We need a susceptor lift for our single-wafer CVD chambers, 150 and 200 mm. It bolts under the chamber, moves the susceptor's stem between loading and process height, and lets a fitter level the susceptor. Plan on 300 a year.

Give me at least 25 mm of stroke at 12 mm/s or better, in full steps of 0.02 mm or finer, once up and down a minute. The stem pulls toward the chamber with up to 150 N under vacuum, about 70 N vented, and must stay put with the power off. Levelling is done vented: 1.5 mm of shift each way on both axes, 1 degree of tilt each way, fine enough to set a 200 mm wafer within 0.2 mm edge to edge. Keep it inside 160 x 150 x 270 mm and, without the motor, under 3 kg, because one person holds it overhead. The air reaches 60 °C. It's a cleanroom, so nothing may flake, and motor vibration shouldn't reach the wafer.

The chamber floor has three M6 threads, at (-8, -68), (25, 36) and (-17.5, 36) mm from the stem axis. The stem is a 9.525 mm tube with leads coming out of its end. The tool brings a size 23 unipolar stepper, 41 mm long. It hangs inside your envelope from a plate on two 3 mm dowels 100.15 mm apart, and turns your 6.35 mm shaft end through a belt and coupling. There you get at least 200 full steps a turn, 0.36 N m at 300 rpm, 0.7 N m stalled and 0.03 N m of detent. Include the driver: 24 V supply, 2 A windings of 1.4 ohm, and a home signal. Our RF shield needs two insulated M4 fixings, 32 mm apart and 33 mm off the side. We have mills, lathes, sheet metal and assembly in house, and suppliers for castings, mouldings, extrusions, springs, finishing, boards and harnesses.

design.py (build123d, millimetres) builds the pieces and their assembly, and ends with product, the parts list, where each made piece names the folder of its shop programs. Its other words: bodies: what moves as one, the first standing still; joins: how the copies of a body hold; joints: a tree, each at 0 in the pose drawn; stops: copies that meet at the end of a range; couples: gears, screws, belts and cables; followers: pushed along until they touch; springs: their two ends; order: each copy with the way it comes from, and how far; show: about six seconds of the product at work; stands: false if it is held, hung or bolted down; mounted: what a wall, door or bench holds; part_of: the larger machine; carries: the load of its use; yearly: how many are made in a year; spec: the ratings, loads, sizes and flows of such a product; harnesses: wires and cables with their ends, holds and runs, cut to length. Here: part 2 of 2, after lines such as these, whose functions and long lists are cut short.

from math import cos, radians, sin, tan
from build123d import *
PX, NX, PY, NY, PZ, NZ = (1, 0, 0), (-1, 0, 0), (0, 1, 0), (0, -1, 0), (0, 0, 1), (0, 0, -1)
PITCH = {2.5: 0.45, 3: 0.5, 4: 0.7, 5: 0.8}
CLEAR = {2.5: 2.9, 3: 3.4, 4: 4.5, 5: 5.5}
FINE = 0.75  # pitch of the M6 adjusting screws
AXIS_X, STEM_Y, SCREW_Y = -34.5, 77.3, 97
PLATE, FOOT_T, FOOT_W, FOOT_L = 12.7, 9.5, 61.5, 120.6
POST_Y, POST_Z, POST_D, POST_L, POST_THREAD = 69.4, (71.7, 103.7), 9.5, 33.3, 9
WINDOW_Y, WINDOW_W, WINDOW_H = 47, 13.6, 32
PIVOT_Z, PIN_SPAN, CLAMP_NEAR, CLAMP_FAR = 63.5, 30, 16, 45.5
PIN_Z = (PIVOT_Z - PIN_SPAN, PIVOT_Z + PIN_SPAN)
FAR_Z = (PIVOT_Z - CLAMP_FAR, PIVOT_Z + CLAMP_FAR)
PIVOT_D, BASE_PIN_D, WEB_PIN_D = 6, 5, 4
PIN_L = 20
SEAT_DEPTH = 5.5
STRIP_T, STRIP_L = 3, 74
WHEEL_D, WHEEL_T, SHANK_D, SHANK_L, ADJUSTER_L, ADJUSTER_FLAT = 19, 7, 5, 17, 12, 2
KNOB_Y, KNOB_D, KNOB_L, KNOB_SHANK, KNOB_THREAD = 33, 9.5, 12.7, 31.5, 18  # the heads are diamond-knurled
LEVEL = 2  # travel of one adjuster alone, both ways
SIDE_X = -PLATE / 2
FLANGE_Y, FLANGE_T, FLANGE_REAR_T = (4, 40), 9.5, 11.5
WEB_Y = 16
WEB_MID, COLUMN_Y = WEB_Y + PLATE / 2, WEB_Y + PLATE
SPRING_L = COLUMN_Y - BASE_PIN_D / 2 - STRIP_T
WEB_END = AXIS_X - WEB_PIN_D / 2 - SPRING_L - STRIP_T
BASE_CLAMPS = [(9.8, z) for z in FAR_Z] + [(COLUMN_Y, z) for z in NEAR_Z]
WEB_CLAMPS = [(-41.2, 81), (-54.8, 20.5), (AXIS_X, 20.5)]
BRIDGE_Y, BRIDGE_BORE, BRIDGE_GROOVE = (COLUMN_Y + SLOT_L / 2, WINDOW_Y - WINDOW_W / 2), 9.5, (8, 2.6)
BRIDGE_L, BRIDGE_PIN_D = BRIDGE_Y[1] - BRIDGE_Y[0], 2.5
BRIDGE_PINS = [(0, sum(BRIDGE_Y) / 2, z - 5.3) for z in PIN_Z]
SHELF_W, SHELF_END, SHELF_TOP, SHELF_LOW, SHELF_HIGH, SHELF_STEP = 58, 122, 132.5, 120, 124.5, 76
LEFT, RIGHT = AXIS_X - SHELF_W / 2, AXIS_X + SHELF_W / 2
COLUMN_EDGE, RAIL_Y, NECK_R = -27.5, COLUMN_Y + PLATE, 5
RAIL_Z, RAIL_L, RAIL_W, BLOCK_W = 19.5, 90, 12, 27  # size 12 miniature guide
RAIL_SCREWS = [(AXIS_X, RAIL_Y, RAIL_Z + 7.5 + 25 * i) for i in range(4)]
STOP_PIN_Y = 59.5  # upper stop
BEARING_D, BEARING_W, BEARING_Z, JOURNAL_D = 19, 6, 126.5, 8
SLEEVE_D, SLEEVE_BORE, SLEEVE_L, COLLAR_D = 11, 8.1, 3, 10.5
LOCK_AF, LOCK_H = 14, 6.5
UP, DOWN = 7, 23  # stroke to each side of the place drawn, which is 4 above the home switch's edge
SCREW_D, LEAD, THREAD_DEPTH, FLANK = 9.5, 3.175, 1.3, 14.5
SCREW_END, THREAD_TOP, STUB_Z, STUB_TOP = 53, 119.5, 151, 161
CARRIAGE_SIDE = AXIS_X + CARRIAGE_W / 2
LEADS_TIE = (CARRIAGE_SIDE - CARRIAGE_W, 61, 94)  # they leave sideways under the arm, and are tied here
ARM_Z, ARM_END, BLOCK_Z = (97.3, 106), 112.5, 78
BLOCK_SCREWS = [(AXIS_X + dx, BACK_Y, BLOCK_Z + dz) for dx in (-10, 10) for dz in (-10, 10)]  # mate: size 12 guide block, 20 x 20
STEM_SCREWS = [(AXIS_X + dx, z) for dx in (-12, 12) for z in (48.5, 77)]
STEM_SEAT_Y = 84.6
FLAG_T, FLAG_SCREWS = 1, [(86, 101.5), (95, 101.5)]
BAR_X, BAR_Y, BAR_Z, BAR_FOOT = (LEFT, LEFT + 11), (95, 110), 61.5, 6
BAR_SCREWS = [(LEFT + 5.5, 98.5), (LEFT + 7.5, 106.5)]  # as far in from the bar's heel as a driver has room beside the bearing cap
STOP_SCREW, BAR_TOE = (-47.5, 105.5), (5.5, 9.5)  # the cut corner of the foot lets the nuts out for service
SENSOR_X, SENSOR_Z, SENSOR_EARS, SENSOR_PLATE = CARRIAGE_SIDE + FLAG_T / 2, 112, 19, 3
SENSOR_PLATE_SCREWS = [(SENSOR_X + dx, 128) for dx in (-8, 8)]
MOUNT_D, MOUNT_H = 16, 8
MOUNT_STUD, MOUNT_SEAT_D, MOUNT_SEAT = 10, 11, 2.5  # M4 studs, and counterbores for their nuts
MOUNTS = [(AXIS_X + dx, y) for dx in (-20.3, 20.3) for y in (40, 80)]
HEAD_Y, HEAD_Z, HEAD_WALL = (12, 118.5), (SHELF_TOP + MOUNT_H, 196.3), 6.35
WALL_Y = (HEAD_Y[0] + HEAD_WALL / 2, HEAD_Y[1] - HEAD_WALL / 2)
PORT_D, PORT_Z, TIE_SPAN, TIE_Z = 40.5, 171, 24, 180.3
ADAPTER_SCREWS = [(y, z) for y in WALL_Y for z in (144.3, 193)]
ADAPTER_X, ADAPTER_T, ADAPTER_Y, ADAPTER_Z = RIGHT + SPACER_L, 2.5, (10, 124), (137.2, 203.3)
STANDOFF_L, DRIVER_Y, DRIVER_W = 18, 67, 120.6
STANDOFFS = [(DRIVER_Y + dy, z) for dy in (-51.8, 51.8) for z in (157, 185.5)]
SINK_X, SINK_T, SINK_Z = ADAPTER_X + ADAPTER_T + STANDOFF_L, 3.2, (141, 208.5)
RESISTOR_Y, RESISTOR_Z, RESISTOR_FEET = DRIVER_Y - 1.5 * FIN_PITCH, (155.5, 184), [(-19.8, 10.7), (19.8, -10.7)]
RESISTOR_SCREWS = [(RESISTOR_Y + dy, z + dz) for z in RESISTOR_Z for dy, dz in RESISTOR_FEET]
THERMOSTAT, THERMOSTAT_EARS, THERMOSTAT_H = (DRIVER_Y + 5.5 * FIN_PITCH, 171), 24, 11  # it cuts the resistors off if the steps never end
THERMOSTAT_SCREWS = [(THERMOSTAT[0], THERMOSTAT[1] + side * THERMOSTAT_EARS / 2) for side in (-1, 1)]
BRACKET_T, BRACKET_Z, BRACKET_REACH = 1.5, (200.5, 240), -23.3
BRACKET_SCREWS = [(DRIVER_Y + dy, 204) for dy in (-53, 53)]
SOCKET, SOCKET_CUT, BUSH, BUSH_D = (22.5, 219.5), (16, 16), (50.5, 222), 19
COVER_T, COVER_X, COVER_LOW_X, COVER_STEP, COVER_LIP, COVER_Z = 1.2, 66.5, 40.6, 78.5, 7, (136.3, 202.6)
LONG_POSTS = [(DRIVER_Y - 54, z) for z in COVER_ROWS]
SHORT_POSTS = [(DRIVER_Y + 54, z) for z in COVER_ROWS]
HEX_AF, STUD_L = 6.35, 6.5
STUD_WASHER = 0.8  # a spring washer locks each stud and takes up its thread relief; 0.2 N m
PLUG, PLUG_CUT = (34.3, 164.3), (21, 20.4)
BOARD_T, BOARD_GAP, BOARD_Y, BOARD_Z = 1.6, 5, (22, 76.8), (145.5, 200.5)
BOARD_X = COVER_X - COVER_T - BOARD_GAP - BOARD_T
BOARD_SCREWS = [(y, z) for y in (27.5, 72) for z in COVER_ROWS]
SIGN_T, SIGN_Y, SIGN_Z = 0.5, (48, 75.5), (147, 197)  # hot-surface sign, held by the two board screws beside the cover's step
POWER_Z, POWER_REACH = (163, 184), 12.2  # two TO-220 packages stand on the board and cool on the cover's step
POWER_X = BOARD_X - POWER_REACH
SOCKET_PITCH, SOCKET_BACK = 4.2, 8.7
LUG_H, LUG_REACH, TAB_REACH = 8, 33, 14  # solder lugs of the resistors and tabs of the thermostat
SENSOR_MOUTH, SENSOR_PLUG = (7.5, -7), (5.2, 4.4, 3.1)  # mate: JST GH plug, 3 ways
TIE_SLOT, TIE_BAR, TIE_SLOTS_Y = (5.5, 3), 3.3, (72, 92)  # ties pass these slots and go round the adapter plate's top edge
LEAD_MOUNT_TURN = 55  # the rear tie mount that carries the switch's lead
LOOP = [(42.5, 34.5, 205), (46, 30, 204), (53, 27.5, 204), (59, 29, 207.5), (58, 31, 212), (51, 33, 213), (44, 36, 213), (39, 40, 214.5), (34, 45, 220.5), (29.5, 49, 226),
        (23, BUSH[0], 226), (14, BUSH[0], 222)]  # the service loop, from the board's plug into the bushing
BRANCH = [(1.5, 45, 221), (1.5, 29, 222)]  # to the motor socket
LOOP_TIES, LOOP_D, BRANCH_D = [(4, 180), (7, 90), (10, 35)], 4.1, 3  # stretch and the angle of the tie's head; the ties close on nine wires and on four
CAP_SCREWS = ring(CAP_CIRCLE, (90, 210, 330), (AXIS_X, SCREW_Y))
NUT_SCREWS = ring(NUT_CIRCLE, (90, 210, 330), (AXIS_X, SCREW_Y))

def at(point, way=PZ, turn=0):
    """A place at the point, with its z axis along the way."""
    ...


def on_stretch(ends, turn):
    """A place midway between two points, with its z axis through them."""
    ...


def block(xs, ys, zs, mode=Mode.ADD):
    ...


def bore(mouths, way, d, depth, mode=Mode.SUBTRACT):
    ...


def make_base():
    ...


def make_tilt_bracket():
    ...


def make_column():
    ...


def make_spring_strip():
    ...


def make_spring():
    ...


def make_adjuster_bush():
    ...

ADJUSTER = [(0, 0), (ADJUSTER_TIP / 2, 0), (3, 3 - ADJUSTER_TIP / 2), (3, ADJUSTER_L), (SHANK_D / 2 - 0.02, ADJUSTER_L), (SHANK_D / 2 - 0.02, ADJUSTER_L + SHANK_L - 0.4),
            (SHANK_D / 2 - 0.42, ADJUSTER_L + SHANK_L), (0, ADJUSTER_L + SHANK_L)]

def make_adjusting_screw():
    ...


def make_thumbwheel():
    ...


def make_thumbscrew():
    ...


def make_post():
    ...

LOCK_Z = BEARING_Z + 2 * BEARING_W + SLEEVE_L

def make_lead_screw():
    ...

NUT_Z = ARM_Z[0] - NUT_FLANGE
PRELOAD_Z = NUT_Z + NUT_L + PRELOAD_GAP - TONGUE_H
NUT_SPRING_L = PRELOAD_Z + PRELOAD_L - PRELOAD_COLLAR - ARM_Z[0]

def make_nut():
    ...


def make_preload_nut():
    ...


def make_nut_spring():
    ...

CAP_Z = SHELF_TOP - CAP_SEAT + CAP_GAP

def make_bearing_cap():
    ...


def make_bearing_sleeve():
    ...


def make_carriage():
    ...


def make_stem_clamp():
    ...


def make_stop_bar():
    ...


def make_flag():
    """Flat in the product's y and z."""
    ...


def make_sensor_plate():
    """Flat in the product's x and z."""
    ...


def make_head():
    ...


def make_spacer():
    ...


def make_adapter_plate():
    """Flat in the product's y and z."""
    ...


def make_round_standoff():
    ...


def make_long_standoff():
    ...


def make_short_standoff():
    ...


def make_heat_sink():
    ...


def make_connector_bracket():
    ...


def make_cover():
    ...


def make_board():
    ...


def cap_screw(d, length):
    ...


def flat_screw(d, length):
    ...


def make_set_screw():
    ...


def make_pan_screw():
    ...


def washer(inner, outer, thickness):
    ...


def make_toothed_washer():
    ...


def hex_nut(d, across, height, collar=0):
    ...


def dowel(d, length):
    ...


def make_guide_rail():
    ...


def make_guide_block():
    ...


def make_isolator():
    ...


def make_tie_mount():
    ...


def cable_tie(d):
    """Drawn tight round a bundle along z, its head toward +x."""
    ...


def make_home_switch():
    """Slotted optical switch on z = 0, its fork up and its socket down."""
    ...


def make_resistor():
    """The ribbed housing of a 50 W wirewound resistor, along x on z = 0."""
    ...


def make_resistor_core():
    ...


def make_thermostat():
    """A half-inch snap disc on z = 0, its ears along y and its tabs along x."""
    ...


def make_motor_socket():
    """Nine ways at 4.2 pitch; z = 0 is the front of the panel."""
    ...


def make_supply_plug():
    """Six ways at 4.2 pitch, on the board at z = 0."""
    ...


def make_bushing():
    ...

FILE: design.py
def make_power_package():
    """An insulated TO-220 with its back on z = 0 and its hole at the origin; the leads run along +x to the board."""
    with BuildPart() as package:
        block((-3.3, 3.4), (-5.1, 5.1), (0, 2.6))
        block((3.4, POWER_REACH), (-5.1, 5.1), (0, 4.6))
        for y in (-2.54, 0, 2.54):
            block((POWER_REACH, POWER_REACH + BOARD_T + 1.5), (y - 0.7, y + 0.7), (2.5, 3))
        bore([(0, 0, 0)], PZ, 3.2, 2.6)
    return package.part


def make_sign():
    """Flat in the product's y and z."""
    with BuildPart() as sign:
        with BuildSketch():
            with Locations((sum(SIGN_Y) / 2, sum(SIGN_Z) / 2)):
                RectangleRounded(SIGN_Y[1] - SIGN_Y[0], SIGN_Z[1] - SIGN_Z[0], 1)
        extrude(amount=SIGN_T)
        bore([(y, z, 0) for y, z in BOARD_SCREWS if y > SIGN_Y[0]], PZ, CLEAR[2.5], SIGN_T)
    return sign.part


if __name__ == "__main__":
    m25x6, m25x8, m25x12 = (cap_screw(2.5, n) for n in (6, 8, 12))
    m3x8, m3x10, m3x16 = (cap_screw(3, n) for n in (8, 10, 16))
    m4x16, m5x16, m5x25 = cap_screw(4, 16), cap_screw(5, 16), cap_screw(5, 25)
    strip_screw, adapter_screw, set_screw, pan_screw = flat_screw(4, 10), flat_screw(2.5, 8), make_set_screw(), make_pan_screw()
    small_washer, clamp_washer, toothed_washer = washer(2.7, 6, 0.5), washer(5.3, 11, 1), make_toothed_washer()
    small_nut, mount_nut, stud_washer = hex_nut(2.5, 5, 2), hex_nut(4, 7, 3.2, 1.8), washer(3.1, 6.2, STUD_WASHER)
    pivot_pin, base_pin, web_pin, bridge_pin, head_pin = dowel(PIVOT_D, PIN_L), dowel(BASE_PIN_D, PIN_L), dowel(WEB_PIN_D, PIN_L), dowel(BRIDGE_PIN_D, 12), dowel(3, 8)
    inner_ring, outer_ring = washer(JOURNAL_D, 11.5, BEARING_W), washer(12, BEARING_D, BEARING_W)
    strip, spring, adjuster, bush, wheel = make_spring_strip(), make_spring(), make_adjusting_screw(), make_adjuster_bush(), make_thumbwheel()
    thumbscrew, post, isolator, tie_mount, loop_tie = make_thumbscrew(), make_post(), make_isolator(), make_tie_mount(), cable_tie(LOOP_D)
    spacer, standoff, long_standoff, short_standoff = make_spacer(), make_round_standoff(), make_long_standoff(), make_short_standoff()
    resistor, core, package, board_spacer = make_resistor(), make_resistor_core(), make_power_package(), washer(2.7, 5, BOARD_GAP)

    tip_y = COLUMN_Y + BASE_PIN_D / 2
    clamp_seats = [at((-SEAT_DEPTH, y, z), PX) for y, z in BASE_CLAMPS] + [at((x, WEB_Y, z), NY) for x, z in WEB_CLAMPS]
    strips = [at((SIDE_X, STRIP_T, PIVOT_Z), NY), at((WEB_END + STRIP_T, WEB_MID, PIVOT_Z), NX)]
    ties = [at((AXIS_X + dx, y, TIE_Z), way, turn) for dx, y, way, turn in (
        (-TIE_SPAN, HEAD_Y[0], NY, -27), (TIE_SPAN, HEAD_Y[0], NY, -52), (-TIE_SPAN, HEAD_Y[1], PY, 90), (TIE_SPAN, HEAD_Y[1], PY, LEAD_MOUNT_TURN))] + [at(LEADS_TIE, NX, 90)]
    nut_seats = [at((x, y, NUT_Z), NZ) for x, y in NUT_SCREWS]
    bearings = [Pos(AXIS_X, SCREW_Y, BEARING_Z + i * BEARING_W) for i in range(2)]
    resistors = [at((SINK_X, RESISTOR_Y, z), NX) for z in RESISTOR_Z]
    cover_seats = [at((COVER_X, y, z), PX) for y, z in LONG_POSTS] + [at((COVER_LOW_X, y, z), PX) for y, z in SHORT_POSTS]
    board_seats = [at((COVER_X + (SIGN_T if y > SIGN_Y[0] else 0), y, z), PX) for y, z in BOARD_SCREWS]
    flag_seats = [at((CARRIAGE_SIDE + FLAG_T, y, z), PX) for y, z in FLAG_SCREWS]
    bracket_seats = [at((SINK_X - BRACKET_T, y, z), NX) for y, z in BRACKET_SCREWS]
    power_seats = [at((POWER_X, COVER_STEP - COVER_T, z), NY) for z in POWER_Z]
    board_place = Plane((BOARD_X + BOARD_T, BOARD_Y[1], BOARD_Z[0]), x_dir=NY, z_dir=NX).location

    assembly = Compound(children=[
        Location() * make_base(),  # Base-1
        Location() * make_tilt_bracket(),  # Tilt bracket-1
        Location() * make_column(),  # Column-1
        *[place * pivot_pin for place in (at((0, COLUMN_Y, PIVOT_Z), NX), at((AXIS_X, WEB_Y, PIVOT_Z), PY))],  # Pivot pin
        *[at((0, COLUMN_Y, z), NX) * base_pin for z in PIN_Z],  # Bracket pin
        *[at((AXIS_X, WEB_Y, z), PY) * web_pin for z in PIN_Z],  # Column pin
        *[at(point, NX) * bridge_pin for point in BRIDGE_PINS],  # Bridge pin
        *[at((SIDE_X, STRIP_T, z), PY) * spring for z in PIN_Z],  # Spring
        *[at((WEB_END + STRIP_T, WEB_MID, z), PX) * spring for z in PIN_Z],  # Spring
        *[place * strip for place in strips],  # Spring strip
        *[place * Pos(0, y, STRIP_T - 0.05) * strip_screw for place in strips for y in (-CLAMP_NEAR, CLAMP_NEAR)],  # Strip screw
        *[at((SIDE_X, BRIDGE_Y[0], z), PY) * bush for z in PIN_Z],  # Adjuster bush
        *[at((SIDE_X, tip_y, z), PY) * adjuster for z in PIN_Z],  # Adjusting screw
        *[at((SIDE_X, tip_y + ADJUSTER_L, z), PY) * wheel for z in PIN_Z],  # Thumbwheel
        *[at((SIDE_X + 8, tip_y + ADJUSTER_L + WHEEL_T / 2, z), PX) * set_screw for z in PIN_Z],  # Set screw
        *[at((COLUMN_EDGE + KNOB_SHANK, KNOB_Y, z), PX) * thumbscrew for z in FAR_Z],  # Thumbscrew
        *[place * clamp_washer for place in clamp_seats],  # Clamp washer
        *[place * Pos(0, 0, 1) * toothed_washer for place in clamp_seats],  # Toothed washer
        *[place * Pos(0, 0, 1.6) * m5x16 for place in clamp_seats[:4]],  # Bracket clamp screw
        *[place * Pos(0, 0, 1.6) * m5x25 for place in clamp_seats[4:]],  # Column clamp screw
        *[at((0, POST_Y, z), PX) * post for z in POST_Z],  # Post
        *[at((4.5 - PLATE, POST_Y, z), NX) * m4x16 for z in POST_Z],  # Post screw
        Pos(AXIS_X, RAIL_Y, RAIL_Z) * make_guide_rail(),  # Guide rail-1
        Pos(AXIS_X, RAIL_Y, BLOCK_Z) * make_guide_block(),  # Guide block-1
        *[at((x, y + 3.5, z), PY) * m3x8 for x, y, z in RAIL_SCREWS],  # Rail screw
        Location() * make_carriage(),  # Carriage-1
        *[at(point, PY) * m3x16 for point in BLOCK_SCREWS],  # Carriage screw
        Location() * make_stem_clamp(),  # Stem clamp-1
        *[at((x, STEM_SEAT_Y, z), PY) * m4x16 for x, z in STEM_SCREWS],  # Stem screw
        Pos(AXIS_X, SCREW_Y) * make_lead_screw(),  # Lead screw-1
        Pos(AXIS_X, SCREW_Y, NUT_Z) * make_nut(),  # Lift nut-1
        Pos(AXIS_X, SCREW_Y, ARM_Z[0]) * make_nut_spring(),  # Nut spring-1
        Pos(AXIS_X, SCREW_Y, PRELOAD_Z) * make_preload_nut(),  # Preload nut-1
        *[place * Pos(0, 0, 0.5) * m25x12 for place in nut_seats],  # Nut screw
        *[place * inner_ring for place in bearings],  # Bearing inner ring
        *[place * outer_ring for place in bearings],  # Bearing outer ring
        Pos(AXIS_X, SCREW_Y, CAP_Z) * make_bearing_cap(),  # Bearing cap-1
        *[at((x, y, SHELF_HIGH), NZ) * m25x12 for x, y in CAP_SCREWS],  # Cap screw
        Pos(AXIS_X, SCREW_Y, LOCK_Z - SLEEVE_L) * make_bearing_sleeve(),  # Bearing sleeve-1
        Pos(AXIS_X, SCREW_Y, LOCK_Z) * hex_nut(JOURNAL_D, LOCK_AF, LOCK_H),  # Lock nut-1
        Pos(AXIS_X, STOP_PIN_Y, ARM_Z[1] + UP) * base_pin,  # Stop pin-1
        Location() * make_stop_bar(),  # Stop bar-1
        *[Pos(x, y, SHELF_TOP - 3.5) * m3x10 for x, y in BAR_SCREWS],  # Bar screw
        at((*STOP_SCREW, ARM_Z[0] - DOWN - 16), NZ) * m3x16,  # Stop screw-1
        at((*STOP_SCREW, BAR_Z), NZ) * hex_nut(3, 5.5, 2.4),  # Stop nut-1
        at((CARRIAGE_SIDE, 0, 0), PX) * make_flag(),  # Flag-1
        *[place * Pos(0, 0, 0.5) * m25x6 for place in flag_seats],  # Flag screw
        at((0, SHELF_END + SENSOR_PLATE, 0), NY) * make_sensor_plate(),  # Sensor plate-1
        *[at((x, SHELF_END + SENSOR_PLATE, z), PY) * m3x8 for x, z in SENSOR_PLATE_SCREWS],  # Sensor plate screw
        at((SENSOR_X, SHELF_END, SENSOR_Z), NY) * make_home_switch(),  # Home switch-1
        *[at((SENSOR_X + s * SENSOR_EARS / 2, SHELF_END - 2.5, SENSOR_Z), NY) * m25x6 for s in (-1, 1)],  # Switch screw
        *[Pos(x, y, SHELF_TOP) * isolator for x, y in MOUNTS],  # Isolator
        Location() * make_head(),  # Head-1
        *[Pos(x, y, HEAD_Z[0] + HEAD_WALL - MOUNT_SEAT) * mount_nut for x, y in MOUNTS],  # Isolator nut
        *[Pos(AXIS_X, y, HEAD_Z[1] - 4.5) * head_pin for y in WALL_Y],  # Head pin
        *[place * tie_mount for place in ties],  # Tie mount
        *[place * Pos(0, 0, 2) * pan_screw for place in ties],  # Tie screw
        *[at((RIGHT, y, z), PX) * spacer for y, z in ADAPTER_SCREWS],  # Spacer
        at((ADAPTER_X, 0, 0), PX) * make_adapter_plate(),  # Adapter plate-1
        *[at((ADAPTER_X + ADAPTER_T, y, z), PX) * m25x12 for y, z in ADAPTER_SCREWS],  # Adapter screw
        *[at((SINK_X - STANDOFF_L, y, z), PX) * standoff for y, z in STANDOFFS],  # Round standoff
        *[at((ADAPTER_X + 0.05, y, z), NX) * adapter_screw for y, z in STANDOFFS],  # Standoff screw
        Location() * make_heat_sink(),  # Heat sink-1
        *[at((SINK_X + SINK_T, y, z), PX) * m25x8 for y, z in STANDOFFS],  # Sink screw
        *[place * resistor for place in resistors],  # Resistor housing
        *[place * core for place in resistors],  # Resistor core
        *[at((SINK_X - 2.4, y, z), NX) * m25x6 for y, z in RESISTOR_SCREWS],  # Resistor screw
        at((SINK_X, *THERMOSTAT), NX) * make_thermostat(),  # Thermostat-1
        *[at((SINK_X - 0.8, y, z), NX) * m25x6 for y, z in THERMOSTAT_SCREWS],  # Thermostat screw
        Location() * make_connector_bracket(),  # Connector bracket-1
        *[place * Pos(0, 0, 0.5) * m25x6 for place in bracket_seats],  # Bracket screw
        at((SINK_X, *SOCKET), PX) * make_motor_socket(),  # Motor socket-1
        at((SINK_X, *BUSH), PX) * make_bushing(),  # Bushing-1
        *[at((SINK_X + SINK_T, y, z), PX) * stud_washer for y, z in LONG_POSTS + SHORT_POSTS],  # Spring washer
        *[at((SINK_X + SINK_T + STUD_WASHER, y, z), PX) * long_standoff for y, z in LONG_POSTS],  # Long standoff
        *[at((SINK_X + SINK_T + STUD_WASHER, y, z), PX) * short_standoff for y, z in SHORT_POSTS],  # Short standoff
        Location() * make_cover(),  # Cover-1
        at((COVER_X, 0, 0), PX) * make_sign(),  # Sign-1
        *[place * Pos(0, 0, 0.5) * m25x8 for place in cover_seats],  # Cover screw
        *[place * small_washer for place in flag_seats + bracket_seats + cover_seats + board_seats + nut_seats],  # Washer
        board_place * make_board(),  # Board-1
        *[at((BOARD_X + BOARD_T, y, z), PX) * board_spacer for y, z in BOARD_SCREWS],  # Board spacer
        *[place * Pos(0, 0, 0.5) * m25x12 for place in board_seats],  # Board screw
        *[at((BOARD_X, y, z), NX) * small_nut for y, z in BOARD_SCREWS],  # Board nut
        at((BOARD_X + BOARD_T, *PLUG), PX) * make_supply_plug(),  # Supply plug-1
        power_seats[0] * package,  # Inlet transistor-1
        power_seats[1] * package,  # Regulator-1
        *[at((POWER_X, COVER_STEP, z), PY) * m25x8 for z in POWER_Z],  # Package screw
        *[place * Pos(0, 0, 2.6) * small_nut for place in power_seats],  # Package nut
        *[on_stretch(LOOP[i:i + 2], turn) * loop_tie for i, turn in LOOP_TIES],  # Cable tie
        on_stretch(BRANCH, 120) * cable_tie(BRANCH_D),  # Socket tie-1
    ])


# ---------------------------------------------------------------- product

def each(name, last, first=1):
    return [f"{name}-{n}" for n in range(first, last + 1)]


def put(what, way, travel=25, **more):
    return {"put": [what] if isinstance(what, str) else what, "from": way, "travel": travel, **more}


def group(name, first, steps, way, travel):
    return [{"group": name, "steps": [{"put": [first]}, *steps]}, put("@" + name, way, travel)]


def made(name, material, finish, **more):
    return {name: {"folder": name.lower().replace(" ", "_"), "material": material, "finish": finish, **more}}


def thread(male, d, pitch, start, end):
    return {"male": male, "d": d, "pitch": pitch, "from": start, "to": end}


ALUMINIUM, SHEET, STAINLESS, STRONG = "aluminium 6061-T6", "aluminium 5052-H32", "stainless steel 303", "stainless steel 17-4PH"
BLACK, BRIGHT, STEEL = "black anodised", "aluminium", "stainless steel"
STANDARD = {
    "ISO4762 M2.5x6": ["Flag screw", "Switch screw", "Resistor screw", "Thermostat screw", "Bracket screw"],
    "ISO4762 M2.5x8": ["Sink screw", "Cover screw", "Package screw"],
    "ISO4762 M2.5x12": ["Nut screw", "Cap screw", "Adapter screw", "Board screw"],
    "ISO4762 M3x8": ["Rail screw", "Sensor plate screw"], "ISO4762 M3x10": ["Bar screw"], "ISO4762 M3x16": ["Carriage screw", "Stop screw"],
    "ISO4762 M4x16": ["Post screw", "Stem screw"], "ISO4762 M5x16": ["Bracket clamp screw"], "ISO4762 M5x25": ["Column clamp screw"],
    "ISO10642 M4x10": ["Strip screw"], "ISO10642 M2.5x8": ["Standoff screw"], "ISO4026 M3x6": ["Set screw"], "ISO7045 M3x8": ["Tie screw"],
    "ISO4032 M2.5": ["Board nut", "Package nut"], "ISO4032 M3": ["Stop nut"], "ISO10511 M4": ["Isolator nut"],
    "ISO7089 M2.5": ["Washer"], "ISO2338 6x20": ["Pivot pin"], "ISO2338 5x20": ["Bracket pin", "Stop pin"], "ISO2338 4x20": ["Column pin"],
    "ISO2338 2.5x12": ["Bridge pin"], "ISO2338 3x8": ["Head pin"]}
GUIDE, RESISTOR = "miniature linear guide, size 12, long block, rail 90", "aluminium-housed wirewound resistor 12 ohm 50 W"
BEARING = "angular contact ball bearing 719/8, 8 x 19 x 6, sealed, of a pair matched back to back"
SPRING_STEEL = "stainless spring steel 301"

PIECES = {
    **made("Base", ALUMINIUM, BLACK), **made("Adjuster bush", "phosphor bronze", "bronze", threads=[thread(False, 6, FINE, (0, 0, 0), (0, 0, BRIDGE_L))]),
    **made("Tilt bracket", ALUMINIUM, BLACK, threads=[thread(False, 4, PITCH[4], (-PLATE, KNOB_Y, z), (-PLATE - FLANGE_REAR_T, KNOB_Y, z)) for z in FAR_Z]),
    **made("Column", ALUMINIUM, BLACK), **made("Carriage", ALUMINIUM, BLACK), **made("Stem clamp", ALUMINIUM, BLACK),
    **made("Stop bar", ALUMINIUM, BLACK, threads=[thread(False, 3, PITCH[3], (*STOP_SCREW, BAR_Z), (*STOP_SCREW, BAR_Z + BAR_FOOT))]),
    **made("Head", ALUMINIUM, BLACK), **made("Spring strip", "aluminium 7075-T6", BLACK),
    **made("Thumbwheel", ALUMINIUM, BLACK), **made("Sensor plate", ALUMINIUM, BLACK), **made("Flag", SHEET, BLACK),
    **made("Connector bracket", SHEET, BLACK), **made("Cover", SHEET, BLACK),
    **made("Heat sink", "aluminium 6063-T6", BLACK, threads=[thread(False, 3, PITCH[3], (SINK_X, y, z), (SINK_X + SINK_T, y, z)) for y, z in LONG_POSTS + SHORT_POSTS]),
    **made("Adapter plate", ALUMINIUM, BRIGHT), **made("Spacer", ALUMINIUM, BRIGHT), **made("Round standoff", ALUMINIUM, BRIGHT),
    **made("Long standoff", ALUMINIUM, BRIGHT, threads=[thread(True, 3, PITCH[3], (0, 0, -1), (0, 0, -STUD_L))]),
    **made("Short standoff", ALUMINIUM, BRIGHT, threads=[thread(True, 3, PITCH[3], (0, 0, -1), (0, 0, -STUD_L))]),
    **made("Adjusting screw", STRONG, STEEL, threads=[thread(True, 6, FINE, (0, 0, ADJUSTER[2][1]), (0, 0, ADJUSTER_L))]),
    **made("Thumbscrew", STRONG, STEEL, threads=[thread(True, 4, PITCH[4], (0, 0, KNOB_THREAD - KNOB_SHANK), (0, 0, -KNOB_SHANK))]),
    **made("Lead screw", STAINLESS, STEEL, threads=[thread(True, JOURNAL_D, 1, (0, 0, LOCK_Z - 2), (0, 0, STUB_Z))]),
    **made("Bearing cap", STAINLESS, STEEL), **made("Bearing sleeve", STAINLESS, STEEL),
    **made("Spring", SPRING_STEEL, STEEL), **made("Nut spring", SPRING_STEEL, STEEL),
    **made("Lift nut", "acetal (POM)", "#d8403a plastic"), **made("Preload nut", "acetal (POM)", "black plastic"),  # both are of a PTFE-filled bearing grade
    **made("Post", "PEI", "#dcc07c plastic"),  # the posts are translucent
    **made("Board", "FR4", "#14622f plastic"),
    **{name: {"bought": size, "finish": STEEL} for size, names in STANDARD.items() for name in names},
    **{f"Bearing {ring_name} ring": {"bought": BEARING, "finish": STEEL, "material": "bearing steel 100Cr6", "grams": grams} for ring_name, grams in (("inner", 2), ("outer", 5))},
    "Lock nut": {"bought": "bearing lock nut M8 x 1 with set screw, 14 across flats", "finish": STEEL, "material": "stainless steel 304",
                 "threads": [thread(False, JOURNAL_D, 1, (0, 0, 0), (0, 0, LOCK_H))]},
    "Clamp washer": {"bought": "flat washer 5.3 x 11 x 1, stainless", "finish": STEEL, "material": "stainless steel 304"},
    "Toothed washer": {"bought": "toothed lock washer DIN 6797 A 5.3, stainless", "finish": STEEL, "material": "stainless steel 304"},
    "Spring washer": {"bought": "spring lock washer DIN 127 B 3, stainless", "finish": STEEL, "material": "stainless steel 304"},
    "Guide rail": {"bought": GUIDE, "finish": STEEL, "material": "stainless steel 440C", "grams": 58},
    "Guide block": {"bought": GUIDE, "finish": STEEL, "material": "stainless steel 440C", "grams": 54,
                    "threads": [thread(False, 3, PITCH[3], (x - AXIS_X, 13, z - BLOCK_Z), (x - AXIS_X, 9.5, z - BLOCK_Z)) for x, _, z in BLOCK_SCREWS]},
    "Isolator": {"bought": "vibration mount 16 x 8 with two steel studs M4 x 10", "finish": "#1f6f96 plastic", "grams": 6,
                 "threads": [thread(True, 4, PITCH[4], (0, 0, 0), (0, 0, -MOUNT_STUD)), thread(True, 4, PITCH[4], (0, 0, MOUNT_H), (0, 0, MOUNT_H + MOUNT_STUD))]},
    "Tie mount": {"bought": "saddle mount for cable ties, M3", "finish": "black plastic", "material": "PA6", "grams": 0.5},
    "Cable tie": {"bought": "cable tie 2.5 wide", "finish": "black plastic", "material": "PA6", "grams": 0.2},
    "Socket tie": {"bought": "cable tie 2.5 wide, natural", "finish": "#e6dfc0 plastic", "material": "PA6", "grams": 0.2},
    "Home switch": {"bought": "slotted optical switch 5 V 0.1 W with amplifier and JST GH socket, open collector, on when dark", "finish": "black plastic", "grams": 3},
    "Thermostat": {"bought": "snap-disc thermostat 10 A, opens at 85 C, 4.8 tabs", "finish": "black plastic", "grams": 5},

    "Resistor housing": {"bought": RESISTOR, "finish": "brass", "material": "aluminium 6063-T6", "grams": 16},  # gold anodised
    "Resistor core": {"bought": RESISTOR, "finish": "black plastic", "grams": 12},
    "Motor socket": {"bought": "miniature rectangular panel connector, 9 ways, 4.2 pitch", "finish": "#8f2414 plastic", "material": "PA6", "grams": 5},
    "Supply plug": {"bought": "miniature rectangular pin header, 6 ways, 4.2 pitch", "finish": "#8f2414 plastic", "material": "PA6", "grams": 4},
    "Bushing": {"bought": "snap bushing for a 19 mm hole", "finish": "black plastic", "material": "PA6", "grams": 1.5},
    "Board spacer": {"bought": "round spacer 2.7 x 5 x 5, aluminium", "finish": BRIGHT, "material": ALUMINIUM},
    "Sign": {"bought": "hot-surface sign ISO 7010 W017 with the words LET HEAT SINK COOL, aluminium 27.5 x 50 x 0.5, printed in the anodising, two holes 2.9",
             "finish": "#f0c020 plastic", "material": SHEET},  # yellow anodised
    "Inlet transistor": {"bought": "P-channel MOSFET 100 V 15 A, insulated TO-220", "finish": "black plastic", "grams": 2},
    "Regulator": {"bought": "voltage regulator 7805, insulated TO-220", "finish": "black plastic", "grams": 2}}

# Set screws, and screws in metal that have no lock washer or lock nut, go in with thread lock; the posts' screws go in dry.
# Lead screw, guide, adjusting screws and thumbscrews get cleanroom grease. The nuts centre themselves on the screw before the flange is fixed, with 0.15 N m.
NUTS = [{"group": "nuts", "steps": [{"put": ["Lift nut-1"]}, put("Nut spring-1", PZ), put("Preload nut-1", PZ)]}, put("@nuts", NZ, 70, lead=LEAD, at=(AXIS_X, SCREW_Y, 0))]
SPINDLE = group("spindle", "Lead screw-1", [put([f"Bearing inner ring-{n}", f"Bearing outer ring-{n}"], PZ, 40) for n in (1, 2)], PZ, 85)
LIFT = [
    put(["Pivot pin-2", *each("Column pin", 2)], NY), put("Stop pin-1", PZ), put("Guide rail-1", PY), put(each("Rail screw", 4), PY), put("Guide block-1", NZ, 90),
    *SPINDLE, put("Bearing cap-1", PZ, 35), put(each("Cap screw", 3), NZ), put("Bearing sleeve-1", PZ, 30), put("Lock nut-1", PZ),
    put("Carriage-1", NZ, 100), put(each("Carriage screw", 4), PY), *NUTS, put(each("Washer", 15, 13), NZ), put(each("Nut screw", 3), NZ),
    put("Stem clamp-1", PX, 40), put(each("Stem screw", 4), PY), put("Tie mount-5", NX), put("Tie screw-5", NX),
    *group("stop", "Stop bar-1", [put("Stop nut-1", NZ), put("Stop screw-1", NZ)], NX, 30), put(each("Bar screw", 2), PZ),
    put("Flag-1", PX), put(each("Washer", 2), PX), put(each("Flag screw", 2), PX),
    *group("sensor", "Sensor plate-1", [put("Home switch-1", NY), put(each("Switch screw", 2), NY)], PY, 20), put(each("Sensor plate screw", 2), PY)]
HEAD = [put(each("Head pin", 2), PZ), put(each("Tie mount", 2), NY), put(each("Tie screw", 2), NY), put(each("Tie mount", 4, 3), PY), put(each("Tie screw", 4, 3), PY)]
DRIVER = [
    *[put([f"Resistor housing-{n}", f"Resistor core-{n}"], NX) for n in (1, 2)], put(each("Resistor screw", 4), NX),
    put("Thermostat-1", NX), put(each("Thermostat screw", 2), NX),
    *group("connectors", "Connector bracket-1", [put("Motor socket-1", NX), put("Bushing-1", PX)], NX, 40), put(each("Washer", 4, 3), NX), put(each("Bracket screw", 2), NX)]
ELECTRONICS = [
    put(each("Board spacer", 4), NX),
    *group("board", "Board-1", [put("Supply plug-1", PX), put(["Inlet transistor-1", "Regulator-1"], NX)], NX, 45),
    put("Sign-1", PX), put(each("Washer", 12, 9), PX), put(each("Board screw", 4), PX), put(each("Board nut", 4), NX), put(each("Package screw", 2), PY), put(each("Package nut", 2), NY)]
ORDER = [
    {"put": ["Base-1"]}, put(each("Adjuster bush", 2), NY, 45), put(each("Bridge pin", 2), PX),
    put(each("Thumbwheel", 2), PX), put(each("Adjusting screw", 2), NY, 65), put(each("Set screw", 2), PX),
    put(each("Post screw", 2), NX), put(each("Post", 2), PX),
    *group("bracket", "Tilt bracket-1", [put(["Pivot pin-1", *each("Bracket pin", 2)], PX)], NX, 55),
    put(each("Clamp washer", 4), PX), put(each("Toothed washer", 4), PX), put(each("Bracket clamp screw", 4), PX),
    *group("lift", "Column-1", LIFT, PY, 110),
    put(each("Clamp washer", 7, 5), NY), put(each("Toothed washer", 7, 5), NY), put(each("Column clamp screw", 3), NY, 30), put(each("Thumbscrew", 2), PX, 35),
    put(each("Spring", 2), NY, 30), put("Spring strip-1", NY), put(each("Strip screw", 2), NY),
    put(each("Spring", 4, 3), NX, 30), put("Spring strip-2", NX), put(each("Strip screw", 4, 3), NX),
    put(each("Isolator", 4), PZ), *group("head", "Head-1", HEAD, PZ, 30), put(each("Isolator nut", 4), PZ), put(each("Spacer", 4), PX),
    *group("adapter", "Adapter plate-1", [put(each("Round standoff", 4), PX), put(each("Standoff screw", 4), NX)], PX, 25), put(each("Adapter screw", 4), PX),
    *group("driver", "Heat sink-1", DRIVER, PX, 50), put(each("Sink screw", 4), PX),
    put(each("Spring washer", 4), PX), put(each("Long standoff", 2) + each("Short standoff", 2), PX),
    *group("cover", "Cover-1", ELECTRONICS, PX, 40), put(each("Washer", 8, 5), PX), put(each("Cover screw", 4), PX),
    {"put": [*each("Cable tie", 3), "Socket tie-1"], "in_place": "tied"}]


def placed(steps):
    return [name for step in steps for name in (placed(step["steps"]) if "group" in step else step["put"]) if name[0] != "@"]


BRACKET_CLAMPS = {f"bracket clamp {n}": (f"Bracket clamp screw-{n}", (0, y, z)) for n, (y, z) in enumerate(BASE_CLAMPS, 1)}
COLUMN_CLAMPS = {f"column clamp {n}": (f"Column clamp screw-{n}", (x, 0, z)) for n, (x, z) in enumerate(WEB_CLAMPS, 1)}
ENDS = ("lower", "upper")
BODIES = {
    "base": ["Base-1", "Spring strip-1", *each("Strip screw", 2), *each("Spring", 2), *each("Post", 2), *each("Post screw", 2), *each("Adjuster bush", 2), *each("Bridge pin", 2)],
    "bracket": ["Tilt bracket-1", "Pivot pin-1", *each("Bracket pin", 2), "Spring strip-2", *each("Strip screw", 4, 3), *each("Spring", 4, 3),
                *each("Clamp washer", 4), *each("Toothed washer", 4)],
    "screw": ["Lead screw-1", *each("Bearing inner ring", 2), "Bearing sleeve-1", "Lock nut-1"],
    "carriage": ["Carriage-1", "Guide block-1", *each("Carriage screw", 4), "Stem clamp-1", *each("Stem screw", 4), "Lift nut-1", *each("Nut screw", 3),
                 *each("Washer", 15, 13), "Nut spring-1", "Preload nut-1", "Flag-1", *each("Washer", 2), *each("Flag screw", 2), "Tie mount-5", "Tie screw-5"],
    **{f"{end} wheel": [f"Adjusting screw-{n}", f"Thumbwheel-{n}", f"Set screw-{n}"] for n, end in enumerate(ENDS, 1)},
    **{f"{end} knob": [f"Thumbscrew-{n}"] for n, end in enumerate(ENDS, 1)},
    **{name: [screw] for name, (screw, _) in (BRACKET_CLAMPS | COLUMN_CLAMPS).items()}}
BODIES["column"] = [name for name in placed(ORDER) if not any(name in body for body in BODIES.values())]

SLACK = 90  # a quarter turn frees a clamp screw
FREE_BRACKET, FREE_COLUMN = dict.fromkeys(BRACKET_CLAMPS, SLACK), dict.fromkeys(COLUMN_CLAMPS, SLACK)
TURN = 360 / LEAD


def screw_joint(name, on, point, axis, pitch, span, **more):
    return {"name": name, "type": "screw", "on": on, "moves": name, "at": point, "axis": axis, "pitch": pitch, "range": span, **more}


JOINTS = [
    # Turned together, the wheels shift the bracket 3 each way; the range is that of one alone
    *[screw_joint(f"{end} wheel", "base", (SIDE_X, WINDOW_Y, z), PY, FINE, [-360 * LEVEL / FINE, 360 * LEVEL / FINE], after=FREE_BRACKET) for end, z in zip(ENDS, PIN_Z)],
    {"name": "bracket", "type": "turn-slide", "on": "base", "moves": "bracket", "at": (SIDE_X, COLUMN_Y, PIN_Z[0]), "axis": PY, "about": PX,
     "range": {"slide": [-3, 3], "turn": [-2, 2]}, "after": FREE_BRACKET, "holds_by": ["Clamp washer-1", "Base-1"]},
    *[screw_joint(f"{end} knob", "bracket", (0, KNOB_Y, z), PX, PITCH[4], [-360 * LEVEL / PITCH[4], 22 * 360], after=FREE_COLUMN, comes_out=True) for end, z in zip(ENDS, FAR_Z)],
    {"name": "column", "type": "turn-slide", "on": "bracket", "moves": "column", "at": (AXIS_X, KNOB_Y, FAR_Z[0]), "axis": PX, "about": PY,
     "range": {"slide": [-LEVEL, 2.5], "turn": [-2, 2]}, "after": FREE_COLUMN, "holds_by": ["Clamp washer-5", "Tilt bracket-1"]},
    *[screw_joint(name, "bracket", point, PX, PITCH[5], [0, 10 * 360], comes_out=True) for name, (_, point) in BRACKET_CLAMPS.items()],
    *[screw_joint(name, "column", point, NY, PITCH[5], [0, 14 * 360], comes_out=True) for name, (_, point) in COLUMN_CLAMPS.items()],
    # With the drag of the preloaded nuts the thread holds 150 N unpowered down to a friction of 0.06; at 0.05 it leaves 13 N mm to the motor's detent, which gives 30
    {"name": "drive", "type": "hinge", "on": "column", "moves": "screw", "at": (AXIS_X, SCREW_Y, BEARING_Z), "axis": PZ, "range": [-UP * TURN, DOWN * TURN],
     "holds_by": ["Lift nut-1", "Lead screw-1"]},
    {"name": "lift", "type": "slide", "on": "column", "moves": "carriage", "at": (AXIS_X, RAIL_Y, BLOCK_Z), "axis": PZ, "range": [-DOWN, UP]}]

# Wiring, all of PTFE wire. It is laid and soldered on the loose heat sink, tied once that is mounted, and plugged into the board last.
# All of it rides on the column: only the switch's lead flexes, in a bow across the isolators. The tool brings the leads for supply and motor.
LUG_X, TAB_X, MOTOR_X = SINK_X - LUG_H, SINK_X - THERMOSTAT_H + 0.4, SINK_X - SOCKET_BACK
MOUNTED, COVERED, SHRINK = "Sink screw-4", "Cover screw-4", 6


def lug(n, side, out, off=1):
    return {"at": tuple(Vector(LUG_X, RESISTOR_Y + side * (LUG_REACH - 1), RESISTOR_Z[n - 1]) + Vector(out) * off), "out": out}


def soldered(n, side, out):
    return {"on": f"Resistor core-{n}", "by": "solder", **lug(n, side, out)}


def flag_terminal(side, out):
    return {"on": "Thermostat-1", "by": "flag 4.8", "at": (TAB_X, THERMOSTAT[0] + side * (TAB_REACH - 3), THERMOSTAT[1]), "out": out}


def tied(copy, point, along):
    return {"tie": copy, "at": point, "along": along, "after": MOUNTED}


DRIVER_HARNESS = {
    "name": "Driver", "after": "Bracket screw-2",
    "ends": {
        "board": {"board": "Board-1", "ref": "J2", "after": COVERED},
        "motor": {"on": "Connector bracket-1", "drawn": "Motor socket-1", "by": "Mini-Fit 9", "at": (MOTOR_X, *SOCKET), "out": NX, "row": PY, "fitted_in_place": True,
                  "pins": {str(n + 1): (MOTOR_X, SOCKET[0] + (n % 3 - 1) * SOCKET_PITCH, SOCKET[1] + (1 - n // 3) * SOCKET_PITCH) for n in range(9)}},
        "thermostat": flag_terminal(-1, PZ), "resistor A": soldered(1, -1, PZ), "resistor B": soldered(2, -1, PZ),
        "home": {"on": "Home switch-1", "by": "JST GH 3", "at": (SENSOR_X, SHELF_END - SENSOR_MOUTH[1], SENSOR_Z + SENSOR_MOUTH[0]), "out": PZ, "row": PY, "after": MOUNTED}},
    "holds": {
        "sleeve": {"at": (43.5, 40, 206.5), "along": (-0.4, -1, -0.25)}, "fork": {"at": (8.5, BUSH[0], 220.5), "along": (-1, 0, -0.2)},
        **{f"shrink {name}": {"at": lug(n, -1, PZ, SHRINK + 2)["at"], "along": PZ} for n, name in enumerate("AB", 1)},
        # Four ties take a pull on the harness
        **{f"plate {n}": tied("Adapter plate-1", (ADAPTER_X + ADAPTER_T / 2, y, ADAPTER_Z[1] + 1.9), PY) for n, y in enumerate(TIE_SLOTS_Y, 1)},
        "head": tied("Tie mount-4", (AXIS_X + TIE_SPAN, HEAD_Y[1] + 5.8, TIE_Z), (sin(radians(LEAD_MOUNT_TURN)), 0, cos(radians(LEAD_MOUNT_TURN)))),
        "sensor": tied("Sensor plate-1", (SENSOR_X, SHELF_END + SENSOR_PLATE + 1.4, SHELF_TOP + 4.5), NZ)},
    "runs": [
        {"via": ["board", 23, (54, 52, 212), (48, 47, 210), "sleeve"], "cover": "white sleeve"},
        {"via": ["sleeve", 90, *LOOP, "fork"], "cover": "twisted", "dressed": True},
        {"via": ["fork", 35, *BRANCH, "motor"], "dressed": True},
        ["motor", 67, (3, 22.5, 214), (1.5, 22.5, 201), (13.5, 22.5, 191), (14, 24, 174), "shrink A"],
        ["motor", 35, (3.5, 26.5, 214), (2, 26.5, 203), "shrink B"],
        *[{"via": [f"shrink {name}", SHRINK, f"resistor {name}"], "cover": "shrink"} for name in "AB"],
        {"via": ["fork", 31, (2, 57, 214), "plate 1", TIE_SLOTS_Y[1] - TIE_SLOTS_Y[0], "plate 2", 44, (4, 101, 203), (6, 100, 192), (7, 95, 183), "thermostat"], "cover": "sleeve"},
        {"via": ["plate 2", 62, (-1, 119, 206), (-2, 128, 196), "head", 46, (-12, 130, 160), "sensor", 15, "home"], "cover": "sleeve"}],
    "wires": [
        ["GND", "board.1", "home.3", "AWG26 PTFE blue", 0.02], ["HOME_IN", "board.2", "home.2", "AWG26 PTFE black", 0.001], ["+5V", "board.3", "home.1", "AWG26 PTFE brown", 0.02],
        ["A1", "board.4", "motor.2", "AWG22 PTFE blue", 1.8], ["A2", "board.5", "motor.5", "AWG22 PTFE brown", 1.8], ["TAP_A", "resistor A.1", "motor.8", "AWG22 PTFE violet", 1.8],
        ["B1", "board.6", "motor.3", "AWG22 PTFE blue-white", 1.8], ["B2", "board.7", "motor.6", "AWG22 PTFE brown-white", 1.8], ["TAP_B", "resistor B.1", "motor.9", "AWG22 PTFE violet", 1.8],
        *[["+24V", f"board.{pin}", "thermostat.1", "AWG22 PTFE brown-red", 1.8] for pin in (8, 9)]]}
FEED_HARNESS = {
    "name": "Resistor feed", "after": "Thermostat screw-2",
    "ends": {"thermostat": flag_terminal(1, NZ), "resistor A": soldered(1, 1, (0, 0.7, 0.7)), "resistor B": soldered(2, 1, NZ)},
    "runs": [["thermostat", 34, (8, 108, 155), (9, 97, 158), "resistor A"], ["resistor A", 28, (14, 90, 170), "resistor B"]],
    "wires": [["FEED", "thermostat.1", "resistor A.1", "AWG20 PTFE brown", 3.6], ["FEED", "resistor A.1", "resistor B.1", "AWG20 PTFE brown", 1.8]]}

product = {
    "name": "CVD susceptor lift", "yearly": 300, "part_of": "CVD chamber", "stands": False, "mounted": ["Base-1"],
    "pieces": PIECES, "bodies": BODIES, "joints": JOINTS, "order": ORDER, "harnesses": [FEED_HARNESS, DRIVER_HARNESS],
    "joins": [
        *[[pin, "Tilt bracket-1", "press"] for pin in ["Pivot pin-1", *each("Bracket pin", 2)]],
        *[[pin, "Column-1", "press"] for pin in ["Pivot pin-2", *each("Column pin", 2), "Stop pin-1"]],
        *[[part, "Base-1", "press"] for part in each("Adjuster bush", 2) + each("Bridge pin", 2)], *[[pin, "Head-1", "press"] for pin in each("Head pin", 2)],
        *[[part, "Connector bracket-1", "snap"] for part in ("Motor socket-1", "Bushing-1")],
        *[[part, "Board-1", "solder"] for part in ("Supply plug-1", "Inlet transistor-1", "Regulator-1")]],
    "couples": [{"follows": "lift", "drive": "drive", "ratio": -1 / TURN, "between": ["Lift nut-1", "Lead screw-1"]}],
    "followers": [
        {"joint": "bracket.slide", "between": ["Bracket pin-1", "Adjusting screw-1"], "toward": 1},
        {"joint": "bracket.turn", "between": ["Bracket pin-2", "Adjusting screw-2"], "toward": -1},
        {"joint": "column.slide", "between": ["Column-1", "Thumbscrew-1"], "toward": 1},
        {"joint": "column.turn", "between": ["Column-1", "Thumbscrew-2"], "toward": 1}],
    "stops": [{"joint": "lift", "at": UP, "between": ["Carriage-1", "Stop pin-1"]}, {"joint": "lift", "at": -DOWN, "between": ["Carriage-1", "Stop screw-1"]}],
    "springs": [
        *[{"copy": f"Spring-{n}", "from": ["base", (SIDE_X, STRIP_T, z)], "to": ["bracket", (SIDE_X, STRIP_T + SPRING_L, z)]} for n, z in enumerate(PIN_Z, 1)],
        *[{"copy": f"Spring-{n}", "from": ["bracket", (WEB_END + STRIP_T, WEB_MID, z)], "to": ["column", (AXIS_X - WEB_PIN_D / 2, WEB_MID, z)]} for n, z in enumerate(PIN_Z, 3)],
        {"copy": "Nut spring-1", "from": ["carriage", (AXIS_X, SCREW_Y, ARM_Z[0])], "to": ["carriage", (AXIS_X, SCREW_Y, ARM_Z[0] + NUT_SPRING_L)]}],
    "carries": [{"on": ["Carriage-1"], "newtons": 150}],
    "show": [{"move": {"drive": DOWN * TURN}, "seconds": 2}, {"move": {"drive": -UP * TURN}, "seconds": 3}, {"move": {"drive": 0}, "seconds": 1}],
    # The tool's unipolar stepper (2 A, 1.4 ohm, 1.4 mH) gives 360 N mm at the screw at 300 rpm, where load and preload ask 205.
    # The 86 W flow only while it steps, and for 0.3 s after; at rest the unit takes 0.6 W
    "spec": {"size": [144, 133, 240], "volts": 24, "watts": 86, "rpm": 300, "wafer": 200, "range_c": [15, 60], "celsius": [5, 60], "ambient": 60, "vacuum": [], "wetted": [],
             "mates": [["Base-1", "chamber floor, three M6"], ["Stem clamp-1", "bellows stem 9.525"], ["Lead screw-1", "coupling 6.35"], ["Head-1", "motor plate, four M3"]],
             "work": [{"drive": "drive", "by": "motor", "out": "lift", "travel": UP + DOWN, "newtons": 150, "rated": 360}]}}
